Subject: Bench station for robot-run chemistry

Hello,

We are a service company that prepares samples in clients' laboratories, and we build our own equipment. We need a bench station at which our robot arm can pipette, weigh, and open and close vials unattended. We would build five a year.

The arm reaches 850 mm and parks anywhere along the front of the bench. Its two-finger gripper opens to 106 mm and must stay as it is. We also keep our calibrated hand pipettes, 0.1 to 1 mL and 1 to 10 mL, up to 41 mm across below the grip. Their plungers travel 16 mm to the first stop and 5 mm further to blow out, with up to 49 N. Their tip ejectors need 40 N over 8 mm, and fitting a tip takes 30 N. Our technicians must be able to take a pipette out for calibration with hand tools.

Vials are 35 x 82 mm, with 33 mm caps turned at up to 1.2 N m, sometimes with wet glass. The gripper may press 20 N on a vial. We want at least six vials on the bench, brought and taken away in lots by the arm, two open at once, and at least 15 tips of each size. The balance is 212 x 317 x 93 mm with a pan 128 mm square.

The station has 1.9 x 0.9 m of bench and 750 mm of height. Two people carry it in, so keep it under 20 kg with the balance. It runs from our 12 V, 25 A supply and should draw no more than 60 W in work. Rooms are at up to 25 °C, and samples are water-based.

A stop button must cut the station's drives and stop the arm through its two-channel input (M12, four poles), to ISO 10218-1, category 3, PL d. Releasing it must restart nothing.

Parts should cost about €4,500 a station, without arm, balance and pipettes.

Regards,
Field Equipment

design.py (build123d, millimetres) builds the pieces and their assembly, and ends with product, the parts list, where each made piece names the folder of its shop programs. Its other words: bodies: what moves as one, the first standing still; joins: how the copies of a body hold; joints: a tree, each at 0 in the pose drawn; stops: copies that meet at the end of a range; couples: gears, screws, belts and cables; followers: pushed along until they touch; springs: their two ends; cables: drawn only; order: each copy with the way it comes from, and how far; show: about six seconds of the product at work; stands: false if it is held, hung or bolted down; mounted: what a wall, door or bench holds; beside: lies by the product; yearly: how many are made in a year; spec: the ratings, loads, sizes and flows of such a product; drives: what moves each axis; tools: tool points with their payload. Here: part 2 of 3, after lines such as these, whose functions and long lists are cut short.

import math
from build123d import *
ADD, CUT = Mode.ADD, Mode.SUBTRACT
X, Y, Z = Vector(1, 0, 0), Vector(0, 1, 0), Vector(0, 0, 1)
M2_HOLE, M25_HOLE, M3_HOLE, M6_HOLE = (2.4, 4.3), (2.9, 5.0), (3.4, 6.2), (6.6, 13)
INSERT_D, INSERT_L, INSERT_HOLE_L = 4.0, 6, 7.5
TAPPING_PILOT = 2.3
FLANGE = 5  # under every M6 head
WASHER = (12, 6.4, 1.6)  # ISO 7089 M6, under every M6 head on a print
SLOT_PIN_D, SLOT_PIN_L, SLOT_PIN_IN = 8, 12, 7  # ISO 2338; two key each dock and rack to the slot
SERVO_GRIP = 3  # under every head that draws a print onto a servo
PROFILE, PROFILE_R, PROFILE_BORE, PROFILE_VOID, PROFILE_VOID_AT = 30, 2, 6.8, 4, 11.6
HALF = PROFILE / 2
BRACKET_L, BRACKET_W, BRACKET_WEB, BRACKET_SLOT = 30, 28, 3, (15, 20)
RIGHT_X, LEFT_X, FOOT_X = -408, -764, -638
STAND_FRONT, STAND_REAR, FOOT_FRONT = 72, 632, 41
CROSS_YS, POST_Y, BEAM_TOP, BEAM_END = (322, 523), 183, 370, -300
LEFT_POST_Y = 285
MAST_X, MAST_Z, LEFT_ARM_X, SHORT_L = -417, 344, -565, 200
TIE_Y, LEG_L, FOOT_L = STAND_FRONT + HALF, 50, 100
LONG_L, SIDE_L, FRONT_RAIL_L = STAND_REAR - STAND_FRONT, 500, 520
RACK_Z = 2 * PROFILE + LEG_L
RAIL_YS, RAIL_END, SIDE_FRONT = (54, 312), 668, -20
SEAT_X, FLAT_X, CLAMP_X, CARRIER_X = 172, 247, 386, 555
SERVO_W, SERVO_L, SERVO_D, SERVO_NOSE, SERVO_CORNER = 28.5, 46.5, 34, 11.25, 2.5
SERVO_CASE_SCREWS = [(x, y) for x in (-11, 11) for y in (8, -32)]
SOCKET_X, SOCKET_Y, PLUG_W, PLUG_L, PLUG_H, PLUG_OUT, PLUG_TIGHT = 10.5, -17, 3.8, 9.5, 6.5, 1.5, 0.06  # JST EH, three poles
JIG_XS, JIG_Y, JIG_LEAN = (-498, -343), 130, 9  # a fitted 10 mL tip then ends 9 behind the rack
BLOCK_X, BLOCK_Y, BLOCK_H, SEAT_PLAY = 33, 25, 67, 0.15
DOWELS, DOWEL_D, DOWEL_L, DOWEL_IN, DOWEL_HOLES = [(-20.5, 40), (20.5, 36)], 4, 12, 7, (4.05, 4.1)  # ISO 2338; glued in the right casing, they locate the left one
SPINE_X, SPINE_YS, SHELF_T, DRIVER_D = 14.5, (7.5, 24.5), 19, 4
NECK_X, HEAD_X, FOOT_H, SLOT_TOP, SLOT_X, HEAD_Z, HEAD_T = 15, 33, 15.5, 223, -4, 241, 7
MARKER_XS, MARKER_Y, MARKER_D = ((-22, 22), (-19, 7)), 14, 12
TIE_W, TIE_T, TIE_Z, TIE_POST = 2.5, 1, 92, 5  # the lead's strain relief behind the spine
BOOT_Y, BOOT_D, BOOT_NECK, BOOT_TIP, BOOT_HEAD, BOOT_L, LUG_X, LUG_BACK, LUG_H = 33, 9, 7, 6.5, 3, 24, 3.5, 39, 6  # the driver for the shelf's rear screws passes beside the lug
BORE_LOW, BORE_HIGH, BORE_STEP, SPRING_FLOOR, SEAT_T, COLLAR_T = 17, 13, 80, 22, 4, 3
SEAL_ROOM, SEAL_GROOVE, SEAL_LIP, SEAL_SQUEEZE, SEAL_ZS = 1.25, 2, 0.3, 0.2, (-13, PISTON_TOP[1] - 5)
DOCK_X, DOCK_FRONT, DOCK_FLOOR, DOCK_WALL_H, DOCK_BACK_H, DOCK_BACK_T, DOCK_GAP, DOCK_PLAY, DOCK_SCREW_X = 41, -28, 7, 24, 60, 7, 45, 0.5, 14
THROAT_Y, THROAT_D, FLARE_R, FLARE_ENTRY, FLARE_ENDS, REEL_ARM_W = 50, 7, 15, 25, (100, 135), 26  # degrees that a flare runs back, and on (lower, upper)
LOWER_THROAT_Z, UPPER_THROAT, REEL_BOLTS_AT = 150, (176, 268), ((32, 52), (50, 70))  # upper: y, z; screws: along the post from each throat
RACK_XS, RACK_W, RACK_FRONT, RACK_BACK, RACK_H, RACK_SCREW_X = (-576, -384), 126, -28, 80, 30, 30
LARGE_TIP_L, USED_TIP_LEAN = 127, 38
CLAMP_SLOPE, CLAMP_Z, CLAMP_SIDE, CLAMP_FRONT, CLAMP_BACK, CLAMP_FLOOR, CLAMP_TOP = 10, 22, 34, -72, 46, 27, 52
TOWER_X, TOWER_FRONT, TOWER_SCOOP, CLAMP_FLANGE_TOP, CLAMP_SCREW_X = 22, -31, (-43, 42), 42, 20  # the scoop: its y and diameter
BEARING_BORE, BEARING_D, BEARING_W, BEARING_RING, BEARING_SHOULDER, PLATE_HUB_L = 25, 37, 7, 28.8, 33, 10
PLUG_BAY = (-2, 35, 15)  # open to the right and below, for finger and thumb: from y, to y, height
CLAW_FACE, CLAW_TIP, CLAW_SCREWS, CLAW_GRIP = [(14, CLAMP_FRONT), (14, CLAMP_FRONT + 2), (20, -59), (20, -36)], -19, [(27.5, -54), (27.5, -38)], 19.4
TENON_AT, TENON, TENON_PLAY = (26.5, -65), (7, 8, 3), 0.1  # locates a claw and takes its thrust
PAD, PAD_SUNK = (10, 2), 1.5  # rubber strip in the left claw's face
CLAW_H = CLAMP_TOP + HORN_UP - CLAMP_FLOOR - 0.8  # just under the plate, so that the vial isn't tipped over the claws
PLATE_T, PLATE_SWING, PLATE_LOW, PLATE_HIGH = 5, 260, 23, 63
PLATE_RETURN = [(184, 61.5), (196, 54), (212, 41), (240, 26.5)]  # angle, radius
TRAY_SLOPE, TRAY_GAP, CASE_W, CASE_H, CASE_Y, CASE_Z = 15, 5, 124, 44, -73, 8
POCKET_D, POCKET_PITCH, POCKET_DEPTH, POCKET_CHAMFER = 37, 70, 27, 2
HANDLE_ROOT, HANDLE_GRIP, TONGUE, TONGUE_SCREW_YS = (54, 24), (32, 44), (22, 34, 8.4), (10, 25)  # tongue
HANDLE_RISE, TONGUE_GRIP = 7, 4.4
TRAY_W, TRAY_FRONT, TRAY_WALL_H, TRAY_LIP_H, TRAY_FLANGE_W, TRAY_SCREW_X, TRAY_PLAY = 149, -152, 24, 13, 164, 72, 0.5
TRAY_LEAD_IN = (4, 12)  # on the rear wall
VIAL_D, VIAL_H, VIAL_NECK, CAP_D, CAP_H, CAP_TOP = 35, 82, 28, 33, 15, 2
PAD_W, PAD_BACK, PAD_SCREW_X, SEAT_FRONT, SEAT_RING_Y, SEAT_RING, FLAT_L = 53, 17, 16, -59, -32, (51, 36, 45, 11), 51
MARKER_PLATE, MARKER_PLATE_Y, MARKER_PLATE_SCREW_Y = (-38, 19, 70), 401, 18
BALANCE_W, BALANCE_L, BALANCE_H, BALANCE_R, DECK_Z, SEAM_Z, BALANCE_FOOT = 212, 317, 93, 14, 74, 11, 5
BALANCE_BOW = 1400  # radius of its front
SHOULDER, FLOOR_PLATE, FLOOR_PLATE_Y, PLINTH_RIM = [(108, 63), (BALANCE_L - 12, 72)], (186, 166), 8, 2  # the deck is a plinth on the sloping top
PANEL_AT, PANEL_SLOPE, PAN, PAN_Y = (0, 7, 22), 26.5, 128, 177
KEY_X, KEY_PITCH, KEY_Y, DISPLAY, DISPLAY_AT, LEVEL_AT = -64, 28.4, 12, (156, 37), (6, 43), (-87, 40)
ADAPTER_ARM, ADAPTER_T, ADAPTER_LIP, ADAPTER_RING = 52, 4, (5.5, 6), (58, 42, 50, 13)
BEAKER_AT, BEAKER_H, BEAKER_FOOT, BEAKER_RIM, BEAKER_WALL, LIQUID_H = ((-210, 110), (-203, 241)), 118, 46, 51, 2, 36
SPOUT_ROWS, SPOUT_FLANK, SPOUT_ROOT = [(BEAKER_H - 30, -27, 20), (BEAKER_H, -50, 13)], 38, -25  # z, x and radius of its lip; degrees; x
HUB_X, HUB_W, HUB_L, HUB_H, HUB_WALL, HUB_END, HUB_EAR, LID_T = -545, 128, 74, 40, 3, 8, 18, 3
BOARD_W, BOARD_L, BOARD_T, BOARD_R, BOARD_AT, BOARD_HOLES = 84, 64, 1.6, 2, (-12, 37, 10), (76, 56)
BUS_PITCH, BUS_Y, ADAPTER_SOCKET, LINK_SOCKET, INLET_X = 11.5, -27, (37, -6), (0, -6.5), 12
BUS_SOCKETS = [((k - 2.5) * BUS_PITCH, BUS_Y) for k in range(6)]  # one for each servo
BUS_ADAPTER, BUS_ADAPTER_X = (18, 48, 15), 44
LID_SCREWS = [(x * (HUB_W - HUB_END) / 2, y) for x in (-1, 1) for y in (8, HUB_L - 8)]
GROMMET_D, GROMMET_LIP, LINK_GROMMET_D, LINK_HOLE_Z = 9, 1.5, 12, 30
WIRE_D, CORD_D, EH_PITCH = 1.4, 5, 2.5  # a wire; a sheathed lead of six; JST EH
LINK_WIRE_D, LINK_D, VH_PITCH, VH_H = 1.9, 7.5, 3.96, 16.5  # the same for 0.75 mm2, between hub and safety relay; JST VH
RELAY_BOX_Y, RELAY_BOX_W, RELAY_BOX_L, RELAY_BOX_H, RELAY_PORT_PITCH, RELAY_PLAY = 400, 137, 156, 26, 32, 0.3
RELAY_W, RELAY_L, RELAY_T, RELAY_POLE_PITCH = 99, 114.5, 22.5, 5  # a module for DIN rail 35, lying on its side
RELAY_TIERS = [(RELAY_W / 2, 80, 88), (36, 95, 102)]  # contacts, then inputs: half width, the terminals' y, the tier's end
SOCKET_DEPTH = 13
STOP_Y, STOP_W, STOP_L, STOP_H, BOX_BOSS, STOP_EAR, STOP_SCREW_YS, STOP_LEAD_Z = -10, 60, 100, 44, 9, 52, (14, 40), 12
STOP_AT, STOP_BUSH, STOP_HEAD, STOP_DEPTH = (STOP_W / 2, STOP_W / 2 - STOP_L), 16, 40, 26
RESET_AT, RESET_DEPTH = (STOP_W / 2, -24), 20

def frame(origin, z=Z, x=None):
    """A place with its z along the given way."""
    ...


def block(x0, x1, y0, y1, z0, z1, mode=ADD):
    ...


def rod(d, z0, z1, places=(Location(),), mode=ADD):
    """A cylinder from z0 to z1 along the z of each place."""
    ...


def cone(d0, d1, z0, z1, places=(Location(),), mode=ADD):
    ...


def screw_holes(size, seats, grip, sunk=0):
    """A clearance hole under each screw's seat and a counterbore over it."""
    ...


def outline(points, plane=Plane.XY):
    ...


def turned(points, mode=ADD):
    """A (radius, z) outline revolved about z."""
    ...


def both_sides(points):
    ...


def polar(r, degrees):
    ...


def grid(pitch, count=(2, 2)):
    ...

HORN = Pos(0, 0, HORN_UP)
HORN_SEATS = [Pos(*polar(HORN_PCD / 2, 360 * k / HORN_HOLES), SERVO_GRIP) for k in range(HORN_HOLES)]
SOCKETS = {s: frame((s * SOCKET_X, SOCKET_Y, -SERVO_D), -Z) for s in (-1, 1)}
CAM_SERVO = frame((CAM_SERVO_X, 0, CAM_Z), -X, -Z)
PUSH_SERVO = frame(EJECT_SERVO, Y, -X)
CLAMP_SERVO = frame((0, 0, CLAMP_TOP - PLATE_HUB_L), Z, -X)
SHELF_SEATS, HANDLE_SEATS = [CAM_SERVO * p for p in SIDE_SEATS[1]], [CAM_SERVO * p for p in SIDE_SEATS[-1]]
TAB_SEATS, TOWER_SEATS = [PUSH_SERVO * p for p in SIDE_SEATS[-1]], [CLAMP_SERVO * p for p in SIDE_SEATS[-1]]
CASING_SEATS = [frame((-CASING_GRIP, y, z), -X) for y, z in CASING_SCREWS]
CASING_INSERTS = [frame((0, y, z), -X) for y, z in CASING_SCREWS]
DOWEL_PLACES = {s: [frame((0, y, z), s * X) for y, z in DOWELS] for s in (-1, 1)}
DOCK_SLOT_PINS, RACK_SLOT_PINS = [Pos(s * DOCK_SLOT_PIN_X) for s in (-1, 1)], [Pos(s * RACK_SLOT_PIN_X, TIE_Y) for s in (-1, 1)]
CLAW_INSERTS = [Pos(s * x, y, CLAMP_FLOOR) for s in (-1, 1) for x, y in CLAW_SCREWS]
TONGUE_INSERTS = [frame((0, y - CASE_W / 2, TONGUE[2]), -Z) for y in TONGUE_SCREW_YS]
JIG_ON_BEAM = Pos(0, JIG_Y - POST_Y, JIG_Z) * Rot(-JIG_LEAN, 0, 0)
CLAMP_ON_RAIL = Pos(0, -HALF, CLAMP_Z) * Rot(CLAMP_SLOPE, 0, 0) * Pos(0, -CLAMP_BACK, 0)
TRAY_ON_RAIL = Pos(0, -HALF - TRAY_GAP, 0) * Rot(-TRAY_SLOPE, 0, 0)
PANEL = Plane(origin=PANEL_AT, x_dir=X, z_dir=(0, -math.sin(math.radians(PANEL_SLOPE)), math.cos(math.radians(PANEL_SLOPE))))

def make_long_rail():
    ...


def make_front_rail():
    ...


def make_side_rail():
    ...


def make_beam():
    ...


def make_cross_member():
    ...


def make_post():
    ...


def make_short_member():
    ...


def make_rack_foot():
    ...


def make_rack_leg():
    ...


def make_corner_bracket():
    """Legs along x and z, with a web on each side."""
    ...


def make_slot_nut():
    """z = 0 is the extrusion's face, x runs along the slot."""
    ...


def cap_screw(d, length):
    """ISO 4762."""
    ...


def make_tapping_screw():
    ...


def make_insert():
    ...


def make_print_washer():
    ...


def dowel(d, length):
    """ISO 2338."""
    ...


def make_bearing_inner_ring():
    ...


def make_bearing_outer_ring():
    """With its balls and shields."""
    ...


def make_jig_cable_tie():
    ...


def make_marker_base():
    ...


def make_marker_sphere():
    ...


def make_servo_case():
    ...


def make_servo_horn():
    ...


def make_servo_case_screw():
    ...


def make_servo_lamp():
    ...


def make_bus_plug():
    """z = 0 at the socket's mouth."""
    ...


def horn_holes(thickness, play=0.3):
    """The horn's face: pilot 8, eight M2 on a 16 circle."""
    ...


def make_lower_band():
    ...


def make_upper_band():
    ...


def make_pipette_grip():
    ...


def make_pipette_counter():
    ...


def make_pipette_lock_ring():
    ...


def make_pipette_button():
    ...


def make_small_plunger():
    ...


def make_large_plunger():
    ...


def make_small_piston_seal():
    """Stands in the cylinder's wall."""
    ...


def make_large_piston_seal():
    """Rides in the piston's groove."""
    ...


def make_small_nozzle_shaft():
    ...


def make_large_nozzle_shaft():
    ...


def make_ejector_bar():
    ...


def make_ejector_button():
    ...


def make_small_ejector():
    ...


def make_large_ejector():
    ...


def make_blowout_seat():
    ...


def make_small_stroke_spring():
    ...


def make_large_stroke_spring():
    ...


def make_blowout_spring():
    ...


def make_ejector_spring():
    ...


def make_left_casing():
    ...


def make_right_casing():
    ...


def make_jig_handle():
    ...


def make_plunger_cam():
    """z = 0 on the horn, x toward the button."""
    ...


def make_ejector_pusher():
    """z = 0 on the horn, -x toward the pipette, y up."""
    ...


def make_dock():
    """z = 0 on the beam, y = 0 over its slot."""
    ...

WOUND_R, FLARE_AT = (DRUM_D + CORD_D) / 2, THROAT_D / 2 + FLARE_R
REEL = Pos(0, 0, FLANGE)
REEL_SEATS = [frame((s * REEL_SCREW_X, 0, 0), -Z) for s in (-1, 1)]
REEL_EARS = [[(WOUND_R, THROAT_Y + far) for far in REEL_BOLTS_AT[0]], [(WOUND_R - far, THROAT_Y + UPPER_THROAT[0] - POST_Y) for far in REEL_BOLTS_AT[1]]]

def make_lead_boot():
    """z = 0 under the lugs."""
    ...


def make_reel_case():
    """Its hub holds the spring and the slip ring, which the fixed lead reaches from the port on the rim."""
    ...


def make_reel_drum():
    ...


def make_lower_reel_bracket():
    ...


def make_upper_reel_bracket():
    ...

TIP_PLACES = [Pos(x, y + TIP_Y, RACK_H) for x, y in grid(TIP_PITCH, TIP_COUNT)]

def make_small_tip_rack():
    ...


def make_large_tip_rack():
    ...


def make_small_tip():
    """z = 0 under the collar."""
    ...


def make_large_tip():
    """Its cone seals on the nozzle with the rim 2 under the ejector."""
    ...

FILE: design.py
# ---------------------------------------------------------------- vial clamp
def make_clamp_base():
    with BuildPart() as p:
        rail = CLAMP_ON_RAIL.inverse()
        block(-CLAMP_SIDE, CLAMP_SIDE, CLAMP_FRONT, CLAMP_BACK, 0, CLAMP_FLOOR)
        block(-TOWER_X, TOWER_X, TOWER_FRONT, CLAMP_BACK, CLAMP_FLOOR, CLAMP_TOP)
        rod(TOWER_SCOOP[1], CLAMP_FLOOR, CLAMP_TOP, [Pos(0, TOWER_SCOOP[0])], CUT)
        with BuildSketch(Plane.XY.offset(CLAMP_FLOOR)):
            with Locations(*both_sides([TENON_AT])):
                Rectangle(*TENON[:2])
        tenons = extrude(amount=TENON[2])
        chamfer(tenons.edges().group_by(Axis.Z)[-1], 0.6)
        # the flange that hooks over the rail
        hook = [(-HALF, CLAMP_Z), (-HALF, PROFILE), (PAD_BACK, PROFILE), (PAD_BACK, CLAMP_FLANGE_TOP), (-HALF - 8, CLAMP_FLANGE_TOP)]
        extrude(outline(hook, Plane(rail * Plane.YZ.location)), CLAMP_SIDE, both=True)
        screw_holes(M6_HOLE, [rail * Pos(s * CLAMP_SCREW_X, 0, PROFILE + FLANGE) for s in (-1, 1)], FLANGE, PROFILE)
        # the servo's pocket, open below, the bay at its socket, and the bearing's seat
        left, right, front, back = -SERVO_W / 2 - 0.5, SERVO_W / 2, -SERVO_NOSE - 0.3, SERVO_L - SERVO_NOSE + 0.3
        block(left, right, front, back, 0, CLAMP_TOP - PLATE_HUB_L + 0.4, CUT)
        chamfer(p.faces().sort_by(Axis.Z)[0].inner_wires()[0].edges(), 0.8)
        block(0, CLAMP_SIDE, *PLUG_BAY[:2], 0, PLUG_BAY[2], CUT)
        seat = BEARING_D + 0.4  # room for the glue
        rod(BEARING_SHOULDER, CLAMP_TOP - PLATE_HUB_L, CLAMP_TOP, mode=CUT)
        rod(seat, CLAMP_TOP - BEARING_W, CLAMP_TOP, mode=CUT)
        cone(seat, seat + 1, CLAMP_TOP - 0.5, CLAMP_TOP, mode=CUT)
        screw_holes(M25_HOLE, TOWER_SEATS, SERVO_GRIP, CLAMP_SIDE)
        rod(INSERT_D, -INSERT_HOLE_L, 0, CLAW_INSERTS, CUT)
    return p.part


# The middle of the left claw's gripping face: x along it, y toward the vial
GRIP_ENDS = [Vector(-x, y) for x, y in CLAW_FACE[1:3]]
PAD_ON_CLAW = frame((GRIP_ENDS[0] + GRIP_ENDS[1]) / 2, Z, GRIP_ENDS[0] - GRIP_ENDS[1])


def make_right_claw():
    with BuildPart() as p:
        extrude(outline([(CLAMP_SIDE - 3, CLAW_TIP), *CLAW_FACE[::-1], (CLAMP_SIDE, CLAMP_FRONT), (CLAMP_SIDE, CLAW_TIP)]), CLAW_H, dir=Z)
        chamfer(p.edges().group_by(Axis.Z)[-1].filter_by(lambda e: e.center().X < CLAW_FACE[-1][0] + 0.1), 0.6)
        screw_holes(M3_HOLE, [Pos(x, y, CLAW_GRIP) for x, y in CLAW_SCREWS], CLAW_GRIP, CLAMP_TOP)
        with BuildSketch():
            with Locations(TENON_AT):
                Rectangle(TENON[0] + 2 * TENON_PLAY, TENON[1] + 2 * TENON_PLAY)
        extrude(amount=TENON[2] + 0.6, mode=CUT)
    return p.part


def make_left_claw():
    with BuildPart() as p:
        add(mirror(make_right_claw(), Plane.YZ, mode=Mode.PRIVATE))
        with BuildSketch(PAD_ON_CLAW):
            Rectangle(PAD[0] + 0.3, 2 * PAD_SUNK)
        extrude(amount=CLAW_H, mode=CUT)
    return p.part


def make_claw_pad():
    with BuildPart() as p:
        block(-PAD[0] / 2, PAD[0] / 2, -PAD_SUNK, PAD[1] - PAD_SUNK, 0, CLAW_H)
    return p.part


def make_clamp_plate():
    """Its edge is a spiral that starts toward the vial and rises evenly over the swing. z = 0 on the horn."""
    spiral = [(PLATE_SWING * k / 10 - 90, PLATE_LOW + (PLATE_HIGH - PLATE_LOW) * k / 10) for k in range(11)]
    with BuildPart() as p:
        hub = (BEARING_BORE - 0.1) / 2
        turned([(0, 0), (hub - 0.6, 0), (hub, 0.6), (hub, PLATE_HUB_L), (0, PLATE_HUB_L)])
        with BuildSketch(Plane.XY.offset(PLATE_HUB_L)):
            with BuildLine():
                Spline(*[polar(r, angle) for angle, r in spiral + PLATE_RETURN], periodic=True)
            make_face()
        extrude(amount=PLATE_T)
        horn_holes(PLATE_HUB_L + PLATE_T, play=0.1)
    return p.part


# ---------------------------------------------------------------- carrier, seat, plates
POCKETS = [Pos(x, y, CASE_H - POCKET_DEPTH) for x, y in grid((POCKET_PITCH, POCKET_PITCH))]


def make_carrier_case():
    with BuildPart() as p:
        block(-CASE_W / 2, CASE_W / 2, -CASE_W / 2, CASE_W / 2, 0, CASE_H)
        rod(POCKET_D, 0, POCKET_DEPTH, POCKETS, CUT)
        cone(POCKET_D, POCKET_D + 2 * POCKET_CHAMFER, POCKET_DEPTH - POCKET_CHAMFER, POCKET_DEPTH, POCKETS, CUT)
        block(-TONGUE[0] / 2 - 0.2, TONGUE[0] / 2 + 0.2, -CASE_W / 2, TONGUE[1] + 0.4 - CASE_W / 2, 0, TONGUE[2], CUT)
        rod(INSERT_D, -INSERT_HOLE_L, 0, TONGUE_INSERTS, CUT)
    return p.part


def make_carrier_handle():
    """In the case's coordinates."""
    with BuildPart() as p:
        front = -CASE_W / 2
        for width, length in (HANDLE_ROOT, HANDLE_GRIP):
            block(-width / 2, width / 2, front - length, front, 0, CASE_H)
        extrude(outline([(front, 0), (front - HANDLE_GRIP[1], 0), (front - HANDLE_GRIP[1], HANDLE_RISE), (front - HANDLE_RISE, HANDLE_RISE)], Plane.YZ), CASE_W, both=True, mode=CUT)
        block(-TONGUE[0] / 2, TONGUE[0] / 2, front, front + TONGUE[1], 0, TONGUE[2])
        screw_holes(M3_HOLE, [at * Pos(0, 0, TONGUE_GRIP) for at in TONGUE_INSERTS], TONGUE_GRIP, TONGUE[2])
    return p.part


def make_carrier_stand():
    """A tray whose sloped walls centre the carrier."""
    with BuildPart() as p:
        rail = TRAY_ON_RAIL.inverse()
        inner, front, back = CASE_W / 2 + TRAY_PLAY, CASE_Y - CASE_W / 2 - 2 * TRAY_PLAY, CASE_Y + CASE_W / 2
        section = [(TRAY_W / 2, 0), (TRAY_W / 2, TRAY_WALL_H), (TRAY_W / 2 - 3, TRAY_WALL_H), (inner, CASE_Z + 2), (inner, CASE_Z)]
        extrude(outline(both_sides(section), Plane.XZ.offset(-back)), back - TRAY_FRONT, dir=-Y)
        extrude(outline([(TRAY_FRONT, 0), (front, 0), (front, CASE_Z + 2), (front - 5, TRAY_LIP_H), (TRAY_FRONT, CASE_Z)], Plane.YZ), TRAY_W / 2, both=True)
        block(-HANDLE_ROOT[0] / 2 - 2, HANDLE_ROOT[0] / 2 + 2, TRAY_FRONT, front, 0, TRAY_WALL_H, CUT)
        # the rear wall, and the flange that hooks over the rail
        top = PROFILE + FLANGE
        hook = [(rail * Pos(0, y, z)).position for y, z in ((-HALF, 0), (-HALF, PROFILE), (PAD_BACK, PROFILE), (PAD_BACK, top))]
        crest_y = back + TRAY_LEAD_IN[0]
        crest_z = hook[-1].Z - (hook[-1].Y - crest_y) * math.tan(math.radians(TRAY_SLOPE))
        wall = [(back, 0), (0, 0), *[(at.Y, at.Z) for at in hook], (crest_y, crest_z), (back, crest_z - TRAY_LEAD_IN[1])]
        extrude(outline(wall, Plane.YZ), TRAY_FLANGE_W / 2, both=True)
        screw_holes(M6_HOLE, [rail * Pos(s * TRAY_SCREW_X, 0, top) for s in (-1, 1)], FLANGE)
    return p.part


def ring(size, z, at=Location()):
    """A cup for a vial or cap: outside, bore, mouth, height."""
    outer, bore, mouth, height = size
    rod(outer, z, z + height, [at])
    cone(bore, mouth, z, z + height, [at], CUT)


PAD_SEATS = [Pos(s * PAD_SCREW_X, 0, FLANGE) for s in (-1, 1)]


def make_round_seat():
    with BuildPart() as p:
        block(-PAD_W / 2, PAD_W / 2, SEAT_FRONT, PAD_BACK, 0, FLANGE)
        ring(SEAT_RING, FLANGE, Pos(0, SEAT_RING_Y))
        screw_holes(M6_HOLE, PAD_SEATS, FLANGE)
    return p.part


def make_flat_plate():
    with BuildPart() as p:
        run, fall = polar(FLAT_L, CLAMP_SLOPE)
        under = [(PAD_BACK, 0), (-HALF, 0), (-HALF - run, -fall)]
        extrude(outline(under + [(y, z + FLANGE) for y, z in reversed(under)], Plane.YZ), PAD_W / 2, both=True)
        fillet(p.edges().filter_by(Axis.X).group_by(Axis.Y)[0], 1)
        cone(2, 6, -2, 0, [Pos(0, -HALF, FLANGE) * Rot(CLAMP_SLOPE, 0, 0) * Pos(0, -11)], CUT)
        screw_holes(M6_HOLE, PAD_SEATS, FLANGE)
    return p.part


def make_marker_plate():
    with BuildPart() as p:
        left, right, length = MARKER_PLATE
        block(left, right, -length / 2, length / 2, 0, FLANGE)
        screw_holes(M6_HOLE, [Pos(0, s * MARKER_PLATE_SCREW_Y, FLANGE) for s in (-1, 1)], FLANGE)
    return p.part


def make_pan_adapter():
    """z = 0 on the pan."""
    with BuildPart() as p:
        inner = PAN / 2 + 0.5
        outer = inner + ADAPTER_LIP[0]
        arm = both_sides([(inner, 0), (inner, -ADAPTER_LIP[1]), (outer, -ADAPTER_LIP[1]), (outer, ADAPTER_T)])
        for plane in (Plane.XZ, Plane.YZ):
            extrude(outline(arm, plane), ADAPTER_ARM / 2, both=True)
        ring(ADAPTER_RING, ADAPTER_T)
        rod(ADAPTER_RING[1], 0, ADAPTER_T, mode=CUT)
    return p.part


# ---------------------------------------------------------------- glassware
def make_vial():
    with BuildPart() as p:
        r, neck = VIAL_D / 2, VIAL_NECK / 2
        turned([(0, 0), (r - 2, 0), (r, 2), (r, VIAL_H - 19), (neck, VIAL_H - 15), (neck, VIAL_H), (neck - 2, VIAL_H), (neck - 2, VIAL_H - 15), (r - 1.4, VIAL_H - 20), (r - 1.4, 2.5), (0, 2.5)])
    return p.part


def make_vial_cap():
    """z = 0 on the vial's rim."""
    with BuildPart() as p:
        rod(CAP_D, CAP_TOP - CAP_H, CAP_TOP)
        fillet(p.edges().group_by(Axis.Z)[-1], 1)
        rod(VIAL_NECK, CAP_TOP - CAP_H, 0, mode=CUT)
    return p.part


def spout(less=0):
    """A V with a round lip, which points to -x."""
    with BuildPart(mode=Mode.PRIVATE) as p:
        for z, x, radius in SPOUT_ROWS:
            back, half = polar(radius - less, 90 + SPOUT_FLANK)
            root = half + (SPOUT_ROOT - x - back) * math.tan(math.radians(SPOUT_FLANK))
            with BuildSketch(Plane.XY.offset(z)):
                with BuildLine():
                    Polyline((x + back, half), (SPOUT_ROOT, root), (SPOUT_ROOT, -root), (x + back, -half))
                    ThreePointArc((x + back, -half), (x - radius + less, 0), (x + back, half))
                make_face()
        loft()
    return p.part


def beaker_body():
    foot, rim, wall = BEAKER_FOOT, BEAKER_RIM, BEAKER_WALL
    turned([(0, 0), (foot - 3, 0), (foot, 3), (rim, BEAKER_H - 3), (rim + 2, BEAKER_H), (0, BEAKER_H)])
    add(spout())
    turned([(0, wall), (foot - 4, wall), (foot - wall, 4), (rim - wall, BEAKER_H), (0, BEAKER_H)], CUT)
    add(spout(wall), mode=CUT)


def make_beaker():
    with BuildPart() as p:
        beaker_body()
    return p.part


def make_handled_beaker():
    with BuildPart() as p:
        beaker_body()
        with BuildSketch(Plane.XZ):
            with Locations((BEAKER_RIM + 7, 72)):
                RectangleRounded(44, 72, 10)
                RectangleRounded(34, 62, 6, mode=CUT)
            Polygon((0, 0), (BEAKER_FOOT - 1, 0), (BEAKER_RIM - 1, BEAKER_H), (0, BEAKER_H), align=None, mode=CUT)
        extrude(amount=6, both=True)
    return p.part


def make_liquid():
    with BuildPart() as p:
        foot, wall = BEAKER_FOOT, BEAKER_WALL
        turned([(0, wall), (foot - 4, wall), (foot - wall, 4), (foot - wall + (BEAKER_RIM - foot) * (LIQUID_H - 4) / (BEAKER_H - 4), LIQUID_H), (0, LIQUID_H)])
    return p.part


# ---------------------------------------------------------------- balance
def balance_plan(z, less=0):
    with BuildSketch(Plane.XY.offset(z)) as plan:
        with Locations((0, BALANCE_L / 2)):
            Rectangle(BALANCE_W - 2 * less, BALANCE_L - 2 * less)
        with Locations((0, BALANCE_BOW + 0.1)):
            Circle(BALANCE_BOW - less, mode=Mode.INTERSECT)
        fillet(plan.vertices(), BALANCE_R - less)
    return plan.sketch


def deck_plan(more):
    with BuildSketch(Plane.XY.offset(DECK_Z)) as plan:
        with Locations((0, PAN_Y + FLOOR_PLATE_Y)):
            RectangleRounded(FLOOR_PLATE[0] + 2 * more, FLOOR_PLATE[1] + 2 * more, 8 + more)
    return plan.sketch


def panel_point(along):
    at = PANEL.from_local_coords((0, along))
    return at.Y, at.Z


def make_balance_housing():
    with BuildPart() as p:
        extrude(outline([(0, SEAM_Z), (0, PANEL_AT[2] - 3.5), panel_point(78), *SHOULDER, (BALANCE_L, SHOULDER[1][1] - 6), (BALANCE_L, SEAM_Z)], Plane.YZ), BALANCE_W / 2, both=True)
        fillet(p.edges().filter_by(Axis.X).filter_by(lambda e: e.center().Z > SEAM_Z + 1), 6)
        fillet(p.edges().filter_by(lambda e: abs(e.center().X) > BALANCE_W / 2 - 0.1 and e.center().Z > SEAM_Z + 0.1), 4)
        extrude(balance_plan(SEAM_Z, 0.2), DECK_Z, mode=Mode.INTERSECT)
        plinth = extrude(deck_plan(PLINTH_RIM), SHOULDER[0][1] - 6 - DECK_Z)
        fillet(plinth.edges().group_by(Axis.Z)[-1], PLINTH_RIM - 0.5)
        extrude(deck_plan(-2).moved(Pos(0, 0, -4)), SEAM_Z - DECK_Z, mode=CUT)
        room = extrude(balance_plan(SEAM_Z, 4), DECK_Z, mode=Mode.PRIVATE)
        add(room & extrude(outline([(0, SEAM_Z), (0, 14), (80, 53), *[(y, z - 4) for y, z in SHOULDER], (BALANCE_L, SHOULDER[1][1] - 10), (BALANCE_L, SEAM_Z)], Plane.YZ), BALANCE_W, both=True, mode=Mode.PRIVATE), mode=CUT)
        with BuildSketch(PANEL):
            with Locations((0, 74)):
                SlotOverall(198, 2)
        extrude(amount=-1.2, mode=CUT)
        rod(16, DECK_Z - 5, DECK_Z, [Pos(0, PAN_Y)], CUT)
        # nine-pin serial socket and the adapter's inlet
        block(-50, -31, BALANCE_L - 3, BALANCE_L, 30, 40, CUT)
        rod(8, -3, 0, [frame((40, BALANCE_L, 35), Y)], CUT)
    return p.part


def make_balance_base():
    with BuildPart() as p:
        extrude(balance_plan(BALANCE_FOOT, 1), SEAM_Z - BALANCE_FOOT)
        rod(22, 0, BALANCE_FOOT, [Pos(x, y + BALANCE_L / 2) for x, y in grid((160, 250))])
    return p.part


def make_balance_cell():
    """Parallel flexures, ratio beam, and the pot of coil and magnet."""
    with BuildPart() as p:
        block(-22, 22, PAN_Y - 40, PAN_Y + 70, SEAM_Z + 3, 62)
        block(-22, 22, PAN_Y + 30, PAN_Y + 70, SEAM_Z, SEAM_Z + 3)
        for y0, y1, z0, z1 in ((-28, 55, 58, 60), (-28, 55, 16, 18), (-28, -24, 16, 60), (-28, 55, 48, 50)):
            block(-22, 22, PAN_Y + y0, PAN_Y + y1, z0, z1, CUT)
        rod(44, SEAM_Z, 54, [Pos(0, PAN_Y + 90)])
        block(-8, 8, PAN_Y - 40, PAN_Y + 8, 63, 67)
        block(-8, 8, PAN_Y - 40, PAN_Y - 28, 62, 63)
        rod(10, 67, BALANCE_H - 1.5, [Pos(0, PAN_Y)])
    return p.part


def make_balance_board():
    with BuildPart() as p:
        block(-80, 80, 45, 120, SEAM_Z + 5, SEAM_Z + 6.6)
        rod(6, SEAM_Z, SEAM_Z + 5, [Pos(x, y + 82.5) for x, y in grid((145, 60))])
    return p.part


def make_balance_panel():
    with BuildPart() as p:
        with BuildSketch():
            with Locations((0, 37)):
                RectangleRounded(197, 68, 6)
            with Locations(DISPLAY_AT):
                RectangleRounded(*DISPLAY, 1.5, mode=CUT)
            with Locations(LEVEL_AT):
                Circle(7, mode=CUT)
        extrude(amount=0.6)
    return p.part


def make_balance_display():
    with BuildPart() as p:
        with BuildSketch():
            RectangleRounded(*DISPLAY, 1.5)
        extrude(amount=0.8)
    return p.part


def make_balance_key():
    with BuildPart() as p:
        with BuildSketch():
            Ellipse(11.5, 7)
        extrude(amount=1.2)
    return p.part


def make_balance_level():
    with BuildPart() as p:
        turned([(0, 0), (7, 0), (7, 1), (5, 2), (0, 2)])
    return p.part


def make_breeze_ring():
    """The steel floor plate with its rim round the pan; z = 0 on the deck."""
    with BuildPart() as p:
        with BuildSketch():
            with Locations((0, FLOOR_PLATE_Y)):
                RectangleRounded(*FLOOR_PLATE, 8)
            Circle(8, mode=CUT)
        extrude(amount=1)
        with BuildSketch(Plane.XY.offset(1)):
            RectangleRounded(PAN + 30, PAN + 21, 12)
            RectangleRounded(PAN + 18, PAN + 14, 8, mode=CUT)
        extrude(amount=8)
        fillet(p.edges().group_by(Axis.Z)[-1], 1.5)
    return p.part


def make_balance_pan():
    """z = 0 on its top."""
    with BuildPart() as p:
        with BuildSketch():
            RectangleRounded(PAN, PAN, 8)
        extrude(amount=-9)
        fillet(p.edges().group_by(Axis.Z)[-1], 2)
        with BuildSketch(Plane.XY.offset(-1.5)):
            RectangleRounded(PAN - 3, PAN - 3, 6.5)
        extrude(amount=-9, mode=CUT)
    return p.part


# ---------------------------------------------------------------- hub
BOARD_SCREWS = [(BOARD_AT[0] + x, BOARD_AT[1] + y) for x, y in grid(BOARD_HOLES)]
# A hole over each pair of bus sockets (small jig, clamps, large jig), and one in the left wall for the link to the safety relay
LEAD_HOLES = [Pos(BOARD_AT[0] + x + BUS_PITCH / 2, BOARD_AT[1] + y, HUB_H) for x, y in BUS_SOCKETS[::2]]
LINK_HOLE = frame((HUB_WALL - HUB_W / 2, BOARD_AT[1] + LINK_SOCKET[1], LINK_HOLE_Z), -X)
HUB_EARS = [frame((s * (HUB_W + HUB_EAR) / 2, 0, HALF), Y) for s in (-1, 1)]


def make_hub_box():
    with BuildPart() as p:
        block(-HUB_W / 2, HUB_W / 2, 0, HUB_L, 0, HUB_H)
        block(-HUB_W / 2 - HUB_EAR, HUB_W / 2 + HUB_EAR, 0, FLANGE, 0, PROFILE - 2)
        block(HUB_END - HUB_W / 2, HUB_W / 2 - HUB_END, HUB_WALL, HUB_L - HUB_WALL, HUB_WALL, HUB_H, CUT)
        rod(7, HUB_WALL, BOARD_AT[2], [Pos(*at) for at in BOARD_SCREWS])
        rod(TAPPING_PILOT, 1.2, BOARD_AT[2], [Pos(*at) for at in BOARD_SCREWS], CUT)
        rod(TAPPING_PILOT, HUB_H - 9, HUB_H, [Pos(*at) for at in LID_SCREWS], CUT)
        screw_holes(M6_HOLE, [at * Pos(0, 0, FLANGE) for at in HUB_EARS], FLANGE)
        # the bus adapter's bay, and windows for its USB plug and the XT30 supply plug
        w, length, h = BUS_ADAPTER
        block(BUS_ADAPTER_X - w / 2 - 2.3, HUB_W / 2 - HUB_END, HUB_WALL, HUB_L - HUB_WALL, HUB_WALL, HUB_WALL + 6)
        block(BUS_ADAPTER_X - w / 2 - 0.3, BUS_ADAPTER_X + w / 2 + 0.3, HUB_L - HUB_WALL - length - 0.6, HUB_L - HUB_WALL, HUB_WALL, HUB_H, CUT)
        block(BUS_ADAPTER_X - 6, BUS_ADAPTER_X + 6, HUB_L - HUB_WALL, HUB_L, HUB_WALL + 3, HUB_WALL + 12, CUT)
        block(BOARD_AT[0] + INLET_X - 7, BOARD_AT[0] + INLET_X + 7, HUB_L - HUB_WALL, HUB_L, BOARD_AT[2], BOARD_AT[2] + 9, CUT)
        # the link's hole, where the wall is thinned for its grommet
        x, y, z = LINK_HOLE.position
        block(x, HUB_END - HUB_W / 2, y - 10, y + 10, z - 10, HUB_H, CUT)
        rod(LINK_GROMMET_D, 0, HUB_WALL, [LINK_HOLE], CUT)
    return p.part


def make_hub_lid():
    with BuildPart() as p:
        block(-HUB_W / 2, HUB_W / 2, 0, HUB_L, HUB_H, HUB_H + LID_T)
        block(BUS_ADAPTER_X - 4, BUS_ADAPTER_X + 4, HUB_L - 26, HUB_L - 10, HUB_WALL + BUS_ADAPTER[2], HUB_H)  # holds the bus adapter down
        screw_holes(M3_HOLE, [Pos(x, y, HUB_H + LID_T) for x, y in LID_SCREWS], LID_T)
        rod(GROMMET_D, 0, LID_T, LEAD_HOLES, CUT)
        for x in (-46, -38, -30, -22, -14, -6):  # vents over the fuses and the lamps
            block(x - 1, x + 1, 26, 54, HUB_H, HUB_H + LID_T, CUT)
    return p.part


def make_hub_board():
    with BuildPart() as p:
        with BuildSketch():
            RectangleRounded(BOARD_W, BOARD_L, BOARD_R)
            with Locations(*grid(BOARD_HOLES)):
                Circle(1.6, mode=CUT)
        extrude(amount=BOARD_T)
    return p.part


def make_bus_adapter():
    with BuildPart() as p:
        w, length, h = BUS_ADAPTER
        block(-w / 2, w / 2, -length, 0, 0, h)
        fillet(p.edges().filter_by(Axis.Z), 2)
        block(-4, 4, -6, 0, 6, 9, CUT)
        block(-PLUG_L / 2, PLUG_L / 2, 6 - length, 6 + PLUG_W - length, h - 5, h, CUT)
    return p.part


# ---------------------------------------------------------------- stop circuit
def corners(x0, x1, y0, y1):
    """The lid's screws on a box with those sides."""
    return [((x0 + x1) / 2 + x, (y0 + y1) / 2 + y) for x, y in grid((x1 - x0 - BOX_BOSS, y1 - y0 - BOX_BOSS))]

def open_box(x0, x1, y0, y1, height):
    block(x0, x1, y0, y1, 0, height)
    block(x0 + HUB_WALL, x1 - HUB_WALL, y0 + HUB_WALL, y1 - HUB_WALL, HUB_WALL, height, CUT)
    for x, y in corners(x0, x1, y0, y1):
        block(x - BOX_BOSS / 2, x + BOX_BOSS / 2, y - BOX_BOSS / 2, y + BOX_BOSS / 2, 0, height)
    rod(TAPPING_PILOT, height - 9, height, [Pos(*at) for at in corners(x0, x1, y0, y1)], CUT)


RELAY_SIDES, STOP_SIDES = (-RELAY_BOX_W, 0, 0, RELAY_BOX_L), (0, STOP_W, -STOP_L, 0)
RELAY_CORNERS, STOP_CORNERS = corners(*RELAY_SIDES), corners(*STOP_SIDES)
RELAY = Pos(-RELAY_BOX_W / 2, HUB_WALL + RELAY_PLAY, HUB_WALL)
RELAY_EARS = [frame((0, y, HALF), -X) for y in (-HUB_EAR / 2, RELAY_BOX_L + HUB_EAR / 2)]
# In the rear wall: the arm's socket, the stop lead and the link
RELAY_PORTS = [frame((k * RELAY_PORT_PITCH - RELAY_BOX_W / 2, RELAY_BOX_L - HUB_WALL, (HUB_WALL + RELAY_BOX_H) / 2), Y) for k in (-1, 0, 1)]
STOP_EARS = [frame((0, y, HALF), X) for y in STOP_SCREW_YS]
STOP_LEAD_HOLE = frame((STOP_AT[0], -HUB_WALL, STOP_LEAD_Z), Y)


def terminal(side, tier, pole):
    """The mouth of one of the safety relay's sixteen terminals; poles count upward from 0."""
    half, y, _ = RELAY_TIERS[tier]
    return frame((side * half, y, RELAY_T / 2 + (pole - 1.5) * RELAY_POLE_PITCH), side * X)


def make_safety_relay():
    with BuildPart() as p:
        (wide, _, low), (narrow, _, high) = RELAY_TIERS
        extrude(outline(both_sides([(17.6, 5), (17.6, 0), (wide, 0), (wide, low), (narrow, low), (narrow, high), (25, high), (25, RELAY_L)])), RELAY_T, dir=Z)
        rod(2.6, -1, 0, [terminal(side, tier, pole) for side in (-1, 1) for tier in (0, 1) for pole in range(4)], CUT)
    return p.part


def make_relay_box():
    with BuildPart() as p:
        open_box(*RELAY_SIDES, RELAY_BOX_H)
        for y in (-HUB_EAR, RELAY_BOX_L):
            block(-FLANGE, 0, y, y + HUB_EAR, 0, RELAY_BOX_H)
        screw_holes(M6_HOLE, [at * Pos(0, 0, FLANGE) for at in RELAY_EARS], FLANGE)
        for port, d in zip(RELAY_PORTS, (STOP_BUSH + 0.2, GROMMET_D, LINK_GROMMET_D)):
            rod(d, 0, HUB_WALL, [port], CUT)
        # ribs at both ends of the relay and before its face, which the lid keeps it between
        middle, reach, face = RELAY.position.X, RELAY_W / 2 + RELAY_PLAY, RELAY.position.Y + RELAY_L + RELAY_PLAY
        with BuildSketch(Plane.XY.offset(HUB_WALL)):
            with Locations(*[(middle + s * (reach + HUB_WALL / 2), 35) for s in (-1, 1)]):
                Rectangle(HUB_WALL, 50)
            with Locations((middle, face + HUB_WALL / 2)):
                Rectangle(30, HUB_WALL)
        ribs = extrude(amount=4)
        chamfer(ribs.faces().filter_by(Axis.Z).group_by(Axis.Z)[-1].edges(), 0.6)
    return p.part


def make_relay_lid():
    with BuildPart() as p:
        block(*RELAY_SIDES, RELAY_BOX_H, RELAY_BOX_H + LID_T)
        chamfer(p.edges().group_by(Axis.Z)[-1], 0.6)
        screw_holes(M3_HOLE, [Pos(x, y, RELAY_BOX_H + LID_T) for x, y in RELAY_CORNERS], LID_T)
        with BuildSketch(Plane.XY.offset(RELAY_BOX_H)):  # vents before the relay's face, through which its lamps show
            with Locations(*[(RELAY.position.X + x, RELAY_L + 6) for x, _ in grid((8, 0), (7, 1))]):
                Rectangle(2, 24)
        extrude(amount=LID_T, mode=CUT)
    return p.part


def make_arm_socket():
    """M12, A-coded, four poles; z = 0 on the wall."""
    with BuildPart() as p:
        with BuildSketch():
            RegularPolygon(9, 6, major_radius=False)
        extrude(amount=3)
        turned([(0, -SOCKET_DEPTH), (5, -SOCKET_DEPTH), (5, -10), (STOP_BUSH / 2, -10), (STOP_BUSH / 2, 0), (7.5, 0), (7.5, 13), (6, 13), (6, 5), (4, 5), (4, 12), (0, 12)])
        rod(1.2, 6, 12, [Pos(*polar(2.5, 45 + 90 * k)) for k in range(4)], CUT)
        block(-0.7, 0.7, 3, 4, 5, 12, CUT)
    return p.part


def make_stop_box():
    """It stands on the bench, which takes the blow on the button."""
    with BuildPart() as p:
        open_box(*STOP_SIDES, STOP_H)
        block(0, FLANGE, 0, STOP_EAR, 0, PROFILE - 2)
        screw_holes(M6_HOLE, [at * Pos(0, 0, FLANGE) for at in STOP_EARS], FLANGE)
        rod(GROMMET_D, 0, HUB_WALL, [STOP_LEAD_HOLE], CUT)
    return p.part


def make_stop_lid():
    with BuildPart() as p:
        block(*STOP_SIDES, STOP_H, STOP_H + LID_T)
        chamfer(p.edges().group_by(Axis.Z)[-1], 0.6)
        screw_holes(M3_HOLE, [Pos(x, y, STOP_H + LID_T) for x, y in STOP_CORNERS], LID_T)
        rod(STOP_BUSH + 0.2, STOP_H, STOP_H + LID_T, [Pos(*STOP_AT), Pos(*RESET_AT)], CUT)
    return p.part


def make_stop_button():
    """z = 0 on the lid."""
    with BuildPart() as p:
        bush, head = STOP_BUSH / 2, STOP_HEAD / 2
        turned([(0, -STOP_DEPTH), (5, -STOP_DEPTH), (5, -20), (7.5, -20), (7.5, -10), (bush, -10), (bush, 0), (11, 0), (11, 4), (7, 4), (7, 10), (head, 10), (head, 16), (head - 6, 19.5), (0, 21)])
    return p.part


def make_reset_button():
    """z = 0 on the lid. Its cap lies flush in the bezel."""
    with BuildPart() as p:
        bush = STOP_BUSH / 2
        turned([(0, -RESET_DEPTH), (5, -RESET_DEPTH), (5, -15), (7.5, -15), (7.5, -10), (bush, -10), (bush, 0), (10, 0), (10, 3), (9, 4), (7.5, 4), (7.5, 3), (7, 3), (7, 4), (0, 4)])
    return p.part


def panel_nut():
    with BuildPart() as p:
        with BuildSketch():
            RegularPolygon(9.5, 6, major_radius=False, rotation=30)
            Circle(STOP_BUSH / 2, mode=CUT)
        extrude(amount=-3)
    return p.part


def grommet(hole, cord):
    with BuildPart() as p:
        bore, r, top = cord / 2, hole / 2, LID_T + GROMMET_LIP
        turned([(bore, -GROMMET_LIP), (r, -GROMMET_LIP), (r + 0.7, 0), (r, 0), (r, LID_T), (r + 1.5, LID_T), (r + 1.5, top), (bore, top)])
    return p.part


def make_grommet():
    return grommet(GROMMET_D, CORD_D)


def make_link_grommet():
    return grommet(LINK_GROMMET_D, LINK_D)


# ================================================================ places
# Each extrusion: where it starts and which way it runs
MEMBERS = {
    "Long rail-1": ((RIGHT_X, STAND_FRONT, HALF), Y),
    "Long rail-2": ((RAIL_END - LONG_L, RAIL_YS[1], HALF), X),
    "Front rail-1": ((RAIL_END - FRONT_RAIL_L, RAIL_YS[0], HALF), X),
    "Side rail-1": ((LEFT_X, STAND_REAR - SIDE_L, HALF), Y),
    "Side rail-2": ((RAIL_END + HALF, SIDE_FRONT, HALF), Y),
    "Beam-1": ((LEFT_X + HALF, POST_Y, BEAM_TOP - HALF), X),
    "Cross member-1": ((LEFT_X + HALF, CROSS_YS[0], HALF), X),
    "Cross member-2": ((LEFT_X + HALF, CROSS_YS[1], HALF), X),
    "Cross member-3": ((FOOT_X - HALF, TIE_Y, RACK_Z - HALF), X),
    "Post-1": ((RIGHT_X, POST_Y, PROFILE), Z),
    "Post-2": ((LEFT_X, LEFT_POST_Y, PROFILE), Z),
    "Short member-1": ((FOOT_X + HALF, TIE_Y, HALF), X),
    "Short member-2": ((MAST_X, POST_Y - PROFILE, MAST_Z), Z),
    "Short member-3": ((BEAM_END + HALF, POST_Y - HALF, BEAM_TOP - HALF), Y),
    "Short member-4": ((LEFT_ARM_X, POST_Y + HALF, BEAM_TOP - HALF), Y),
    "Short member-5": ((LEFT_X, POST_Y - HALF, BEAM_TOP - HALF), Y),
    "Rack foot-1": ((FOOT_X, FOOT_FRONT, HALF), Y),
    "Rack leg-1": ((RIGHT_X, TIE_Y, PROFILE), Z),
    "Rack leg-2": ((FOOT_X, TIE_Y, PROFILE), Z),
}

# Each bracket: its corner, then the way of each leg and the extrusion under it. The second leg is screwed on first.
BRACKETS = [
    *[((x + s * HALF, y - HALF, HALF), -Y, rail, s * X, f"Cross member-{k}") for k, y in enumerate(CROSS_YS, 1) for x, s, rail in ((RIGHT_X, -1, "Long rail-1"), (LEFT_X, 1, "Side rail-1"))],
    ((RIGHT_X - HALF, TIE_Y + HALF, HALF), Y, "Long rail-1", -X, "Short member-1"),
    ((FOOT_X + HALF, TIE_Y + HALF, HALF), Y, "Rack foot-1", X, "Short member-1"),
    ((RIGHT_X, TIE_Y + HALF, PROFILE), Y, "Long rail-1", Z, "Rack leg-1"),
    ((FOOT_X, TIE_Y + HALF, PROFILE), Y, "Rack foot-1", Z, "Rack leg-2"),
    ((RIGHT_X - HALF, TIE_Y, RACK_Z - PROFILE), -X, "Cross member-3", -Z, "Rack leg-1"),
    ((FOOT_X + HALF, TIE_Y, RACK_Z - PROFILE), X, "Cross member-3", -Z, "Rack leg-2"),
    *[((x, y + s * HALF, PROFILE), s * Y, rail, Z, post) for x, y, rail, post in ((RIGHT_X, POST_Y, "Long rail-1", "Post-1"), (LEFT_X, LEFT_POST_Y, "Side rail-1", "Post-2")) for s in (-1, 1)],
    ((RIGHT_X + HALF, POST_Y, BEAM_TOP - PROFILE), X, "Beam-1", -Z, "Post-1"),
    ((LEFT_X, LEFT_POST_Y - HALF, BEAM_TOP - PROFILE), -Y, "Short member-5", -Z, "Post-2"),
    ((LEFT_X + HALF, POST_Y + HALF, BEAM_TOP - HALF), X, "Beam-1", Y, "Short member-5"),
    *[((MAST_X + s * HALF, POST_Y - HALF, BEAM_TOP - HALF), s * X, "Beam-1", -Y, "Short member-2") for s in (-1, 1)],
    ((BEAM_END, POST_Y + HALF, BEAM_TOP - HALF), -X, "Beam-1", Y, "Short member-3"),
    ((LEFT_ARM_X - HALF, POST_Y + HALF, BEAM_TOP - HALF), -X, "Beam-1", Y, "Short member-4"),
    *[((RAIL_END, y + HALF, HALF), Y, "Side rail-2", -X, rail) for y, rail in zip(RAIL_YS, ("Front rail-1", "Long rail-2"))],
]

JIGS = [Pos(x, POST_Y, 0) * JIG_ON_BEAM for x in JIG_XS]
DOCKS = [Pos(x, POST_Y, BEAM_TOP) for x in JIG_XS]
RACKS = [Pos(x, 0, RACK_Z) for x in RACK_XS]
CLAMPS = [Pos(CLAMP_X, y, 0) * CLAMP_ON_RAIL for y in RAIL_YS]
TRAYS = [Pos(CARRIER_X, y, 0) * TRAY_ON_RAIL for y in RAIL_YS]
CASES = [tray * Pos(0, CASE_Y, CASE_Z) for tray in TRAYS]
VIALS = [case * at for case in CASES for at in POCKETS]
SERVOS = [jig * CAM_SERVO for jig in JIGS] + [jig * PUSH_SERVO for jig in JIGS] + [clamp * CLAMP_SERVO for clamp in CLAMPS]
PLUG_SIDES = (-1, -1, 1, 1, -1, -1)  # the socket that each servo uses
MARKERS = [jig * Pos(x, MARKER_Y, HEAD_Z + HEAD_T) for jig, xs in zip(JIGS, MARKER_XS) for x in xs] + [Pos(RIGHT_X + MARKER_PLATE[0] + 9, MARKER_PLATE_Y, PROFILE + FLANGE)]
TIE_LEAD = (BLOCK_X - TIE_POST / 2, SPINE_YS[1] + CORD_D / 2)
# The small jig's lead rises from the post's front; the large jig's comes forward from its right side, above the other's sweep.
REEL_BRACKETS = {
    "Lower reel bracket-1": frame((RIGHT_X - WOUND_R, POST_Y - HALF, LOWER_THROAT_Z - THROAT_Y), -Y, X),
    "Upper reel bracket-1": frame((RIGHT_X + HALF, UPPER_THROAT[0] + THROAT_Y, UPPER_THROAT[1] - WOUND_R), X, Z),
}
REEL_PLACES = list(REEL_BRACKETS.values())
REELS = [place * REEL for place in REEL_PLACES]
HUB = Pos(HUB_X, CROSS_YS[1] + HALF, 0)
STOP_BOX = Pos(RAIL_END + PROFILE, STOP_Y, 0)
RELAY_BOX = Pos(LEFT_X - HALF, RELAY_BOX_Y, 0)
ARM_SOCKET = RELAY_BOX * RELAY_PORTS[0] * Pos(0, 0, HUB_WALL)
GROMMETS = [HUB * at for at in LEAD_HOLES] + [RELAY_BOX * RELAY_PORTS[1], STOP_BOX * STOP_LEAD_HOLE]
LINK_GROMMETS = [HUB * LINK_HOLE, RELAY_BOX * RELAY_PORTS[2]]
LID_SEATS = [box * Pos(x, y, height + LID_T) for box, height, screws in ((HUB, HUB_H, LID_SCREWS), (STOP_BOX, STOP_H, STOP_CORNERS), (RELAY_BOX, RELAY_BOX_H, RELAY_CORNERS)) for x, y in screws]
USED_TIP = Pos(*BEAKER_AT[1], 0) * Pos(0, BEAKER_FOOT - 5.2, BEAKER_WALL + 0.8) * Rot(USED_TIP_LEAN, 0, 0) * Pos(0, 0, LARGE_TIP_L)  # it leans in the spout

ON_RAIL = [("Round seat", SEAT_X, PAD_SCREW_X), ("Flat plate", FLAT_X, PAD_SCREW_X), ("Clamp base", CLAMP_X, CLAMP_SCREW_X), ("Carrier stand", CARRIER_X, TRAY_SCREW_X)]

# Every M6 screw: the piece that it holds, the extrusion, the point on that one's face, and the way out of the face
BOLTS = []
for k, (corner, way1, under1, way2, under2) in enumerate(BRACKETS, 1):
    across = abs(way2.dot(MEMBERS[under2][1])) < 0.5
    BOLTS += [(f"Corner bracket-{k}", under2, Vector(corner) + way2 * BRACKET_SLOT[not across], way1), (f"Corner bracket-{k}", under1, Vector(corner) + way1 * BRACKET_SLOT[1], way2)]
FRAME_BOLTS = len(BOLTS)  # the rest hold prints
for s in (-1, 1):
    for k, rail in enumerate(("Front rail-1", "Long rail-2")):
        BOLTS += [(f"{name}-{k + 1}", rail, Vector(x + s * half, RAIL_YS[k], PROFILE), Z) for name, x, half in ON_RAIL]
        BOLTS += [(f"Dock-{k + 1}", "Beam-1", Vector(JIG_XS[k] + s * DOCK_SCREW_X, POST_Y, BEAM_TOP), Z)]
        BOLTS += [(("Small tip rack-1", "Large tip rack-1")[k], "Cross member-3", Vector(RACK_XS[k] + s * RACK_SCREW_X, TIE_Y, RACK_Z), Z)]
    BOLTS += [("Marker plate-1", "Long rail-1", Vector(RIGHT_X, MARKER_PLATE_Y + s * MARKER_PLATE_SCREW_Y, PROFILE), Z), ("Hub box-1", "Cross member-2", (HUB * HUB_EARS[s > 0]).position, Y)]
    BOLTS += [("Stop box-1", "Side rail-2", (STOP_BOX * STOP_EARS[s > 0]).position, X), ("Relay box-1", "Side rail-1", (RELAY_BOX * RELAY_EARS[s > 0]).position, -X)]
    BOLTS += [(name, "Post-1", (place * Pos(*ears[s > 0])).position, Plane(place).z_dir) for (name, place), ears in zip(REEL_BRACKETS.items(), REEL_EARS)]
NUTS = [frame(at, way, MEMBERS[member][1]) for _, member, at, way in BOLTS]


def members(name):
    return [frame(*place) for copy, place in MEMBERS.items() if copy.startswith(name)]


def each(places, piece, within=(Location(),)):
    return [place * at * piece for place in places for at in within]


if __name__ == "__main__":
    key, m3x10, m3x25, tapping, nut = make_balance_key(), cap_screw(3, 10), cap_screw(3, 25), make_tapping_screw(), panel_nut()
    assembly = Compound(children=[
        *each(members("Long rail"), make_long_rail()),  # Long rail
        *each(members("Front rail"), make_front_rail()),  # Front rail
        *each(members("Side rail"), make_side_rail()),  # Side rail
        *each(members("Beam"), make_beam()),  # Beam
        *each(members("Cross member"), make_cross_member()),  # Cross member
        *each(members("Post"), make_post()),  # Post
        *each(members("Short member"), make_short_member()),  # Short member
        *each(members("Rack foot"), make_rack_foot()),  # Rack foot
        *each(members("Rack leg"), make_rack_leg()),  # Rack leg
        *each([frame(corner, way2, way1) for corner, way1, _, way2, _ in BRACKETS], make_corner_bracket()),  # Corner bracket
        *each(NUTS, make_slot_nut()),  # Slot nut
        *each(NUTS[:FRAME_BOLTS], cap_screw(6, 12), [Pos(0, 0, FLANGE)]),  # Frame screw
        *each(NUTS[FRAME_BOLTS:], cap_screw(6, 14), [Pos(0, 0, FLANGE + WASHER[2])]),  # Print screw
        *each(NUTS[FRAME_BOLTS:], make_print_washer(), [Pos(0, 0, FLANGE)]),  # Print washer
        *each([dock * at for dock in DOCKS for at in DOCK_SLOT_PINS] + [rack * at for rack in RACKS for at in RACK_SLOT_PINS], dowel(SLOT_PIN_D, SLOT_PIN_L), [Pos(0, 0, SLOT_PIN_IN - SLOT_PIN_L)]),  # Slot pin
        *each(DOCKS, make_dock()),  # Dock
        *each(JIGS, make_left_casing()),  # Left casing
        *each(JIGS, make_right_casing()),  # Right casing
        *each(JIGS, make_jig_handle()),  # Jig handle
        *each(SERVOS[:2], make_plunger_cam(), [HORN]),  # Plunger cam
        *each(SERVOS[2:4], make_ejector_pusher(), [HORN]),  # Ejector pusher
        *each(SERVOS, make_servo_case()),  # Servo case
        *each(SERVOS, make_servo_horn()),  # Servo horn
        *each(SERVOS, make_servo_lamp()),  # Servo lamp
        *each(SERVOS, make_servo_case_screw(), [Pos(x, y, -SERVO_D) for x, y in SERVO_CASE_SCREWS]),  # Servo cover screw
        *each([servo * SOCKETS[side] for servo, side in zip(SERVOS, PLUG_SIDES)], make_bus_plug()),  # Bus plug
        *each([servo * HORN for servo in SERVOS], cap_screw(2, 5), HORN_SEATS),  # Horn screw
        *each([jig * at for seats in (SHELF_SEATS, HANDLE_SEATS, TAB_SEATS) for jig in JIGS for at in seats] + [clamp * at for clamp in CLAMPS for at in TOWER_SEATS], cap_screw(2.5, 6)),  # Servo screw
        *each([jig * at for jig in JIGS for at in CASING_INSERTS] + [clamp * at for clamp in CLAMPS for at in CLAW_INSERTS] + [case * at for case in CASES for at in TONGUE_INSERTS], make_insert()),  # Insert
        *each(JIGS, m3x25, CASING_SEATS),  # Casing screw
        *each(JIGS, dowel(DOWEL_D, DOWEL_L), [at * Pos(0, 0, DOWEL_IN - DOWEL_L) for at in DOWEL_PLACES[1]]),  # Casing dowel
        *each(JIGS, make_lower_band()),  # Lower band
        *each(JIGS, make_upper_band()),  # Upper band
        *each(JIGS, make_jig_cable_tie(), [Pos(TIE_LEAD[0], SPINE_YS[1] + (CORD_D - TIE_POST) / 2, TIE_Z) * Rot(0, 0, 90)]),  # Jig cable tie
        *each(JIGS, make_lead_boot(), [Pos(0, BOOT_Y)]),  # Lead boot
        REEL_PLACES[0] * make_lower_reel_bracket(),  # Lower reel bracket-1
        REEL_PLACES[1] * make_upper_reel_bracket(),  # Upper reel bracket-1
        *each(REELS, make_reel_case()),  # Reel case
        *each(REELS, make_reel_drum()),  # Reel drum
        *each(REEL_PLACES, m3x10, REEL_SEATS),  # Reel screw
        *each(MARKERS, make_marker_base()),  # Marker base
        *each(MARKERS, make_marker_sphere()),  # Marker sphere
        *each(JIGS, make_pipette_grip()),  # Pipette grip
        *each(JIGS, make_pipette_counter()),  # Pipette counter
        *each(JIGS, make_pipette_lock_ring()),  # Pipette lock ring
        *each(JIGS, make_pipette_button()),  # Pipette button
        *each(JIGS, make_blowout_seat(), [Pos(0, 0, BORE_STEP - SEAT_T)]),  # Blowout seat
        *each(JIGS, make_blowout_spring()),  # Blowout spring
        *each(JIGS, make_ejector_spring()),  # Ejector spring
        *each(JIGS, make_ejector_bar()),  # Ejector bar
        *each(JIGS, make_ejector_button()),  # Ejector button
        JIGS[0] * make_small_stroke_spring(),  # Small stroke spring-1
        JIGS[0] * make_small_nozzle_shaft(),  # Small nozzle shaft-1
        JIGS[0] * make_small_plunger(),  # Small plunger-1
        JIGS[0] * Pos(0, 0, SEAL_ZS[0]) * make_small_piston_seal(),  # Small piston seal-1
        JIGS[0] * make_small_ejector(),  # Small ejector-1
        JIGS[1] * make_large_stroke_spring(),  # Large stroke spring-1
        JIGS[1] * make_large_nozzle_shaft(),  # Large nozzle shaft-1
        JIGS[1] * make_large_plunger(),  # Large plunger-1
        JIGS[1] * Pos(0, 0, SEAL_ZS[1]) * make_large_piston_seal(),  # Large piston seal-1
        JIGS[1] * make_large_ejector(),  # Large ejector-1
        RACKS[0] * make_small_tip_rack(),  # Small tip rack-1
        RACKS[1] * make_large_tip_rack(),  # Large tip rack-1
        *each(RACKS[:1], make_small_tip(), TIP_PLACES),  # Small tip
        *each([RACKS[1] * at for at in TIP_PLACES] + [USED_TIP], make_large_tip()),  # Large tip
        Pos(RIGHT_X, MARKER_PLATE_Y, PROFILE) * make_marker_plate(),  # Marker plate-1
        *each([Pos(SEAT_X, y, PROFILE) for y in RAIL_YS], make_round_seat()),  # Round seat
        *each([Pos(FLAT_X, y, PROFILE) for y in RAIL_YS], make_flat_plate()),  # Flat plate
        *each(CLAMPS, make_clamp_base()),  # Clamp base
        *each(CLAMPS, make_left_claw(), [Pos(0, 0, CLAMP_FLOOR)]),  # Left claw
        *each(CLAMPS, make_right_claw(), [Pos(0, 0, CLAMP_FLOOR)]),  # Right claw
        *each(CLAMPS, m3x25, [at * Pos(0, 0, CLAW_GRIP) for at in CLAW_INSERTS]),  # Claw screw
        *each(CLAMPS, make_claw_pad(), [Pos(0, 0, CLAMP_FLOOR) * PAD_ON_CLAW]),  # Claw pad
        *each(CLAMPS, make_bearing_outer_ring(), [Pos(0, 0, CLAMP_TOP - BEARING_W)]),  # Bearing outer ring
        *each(CLAMPS, make_bearing_inner_ring(), [Pos(0, 0, CLAMP_TOP - BEARING_W)]),  # Bearing inner ring
        *each(SERVOS[4:], make_clamp_plate(), [HORN * Rot(0, 0, 180)]),  # Clamp plate
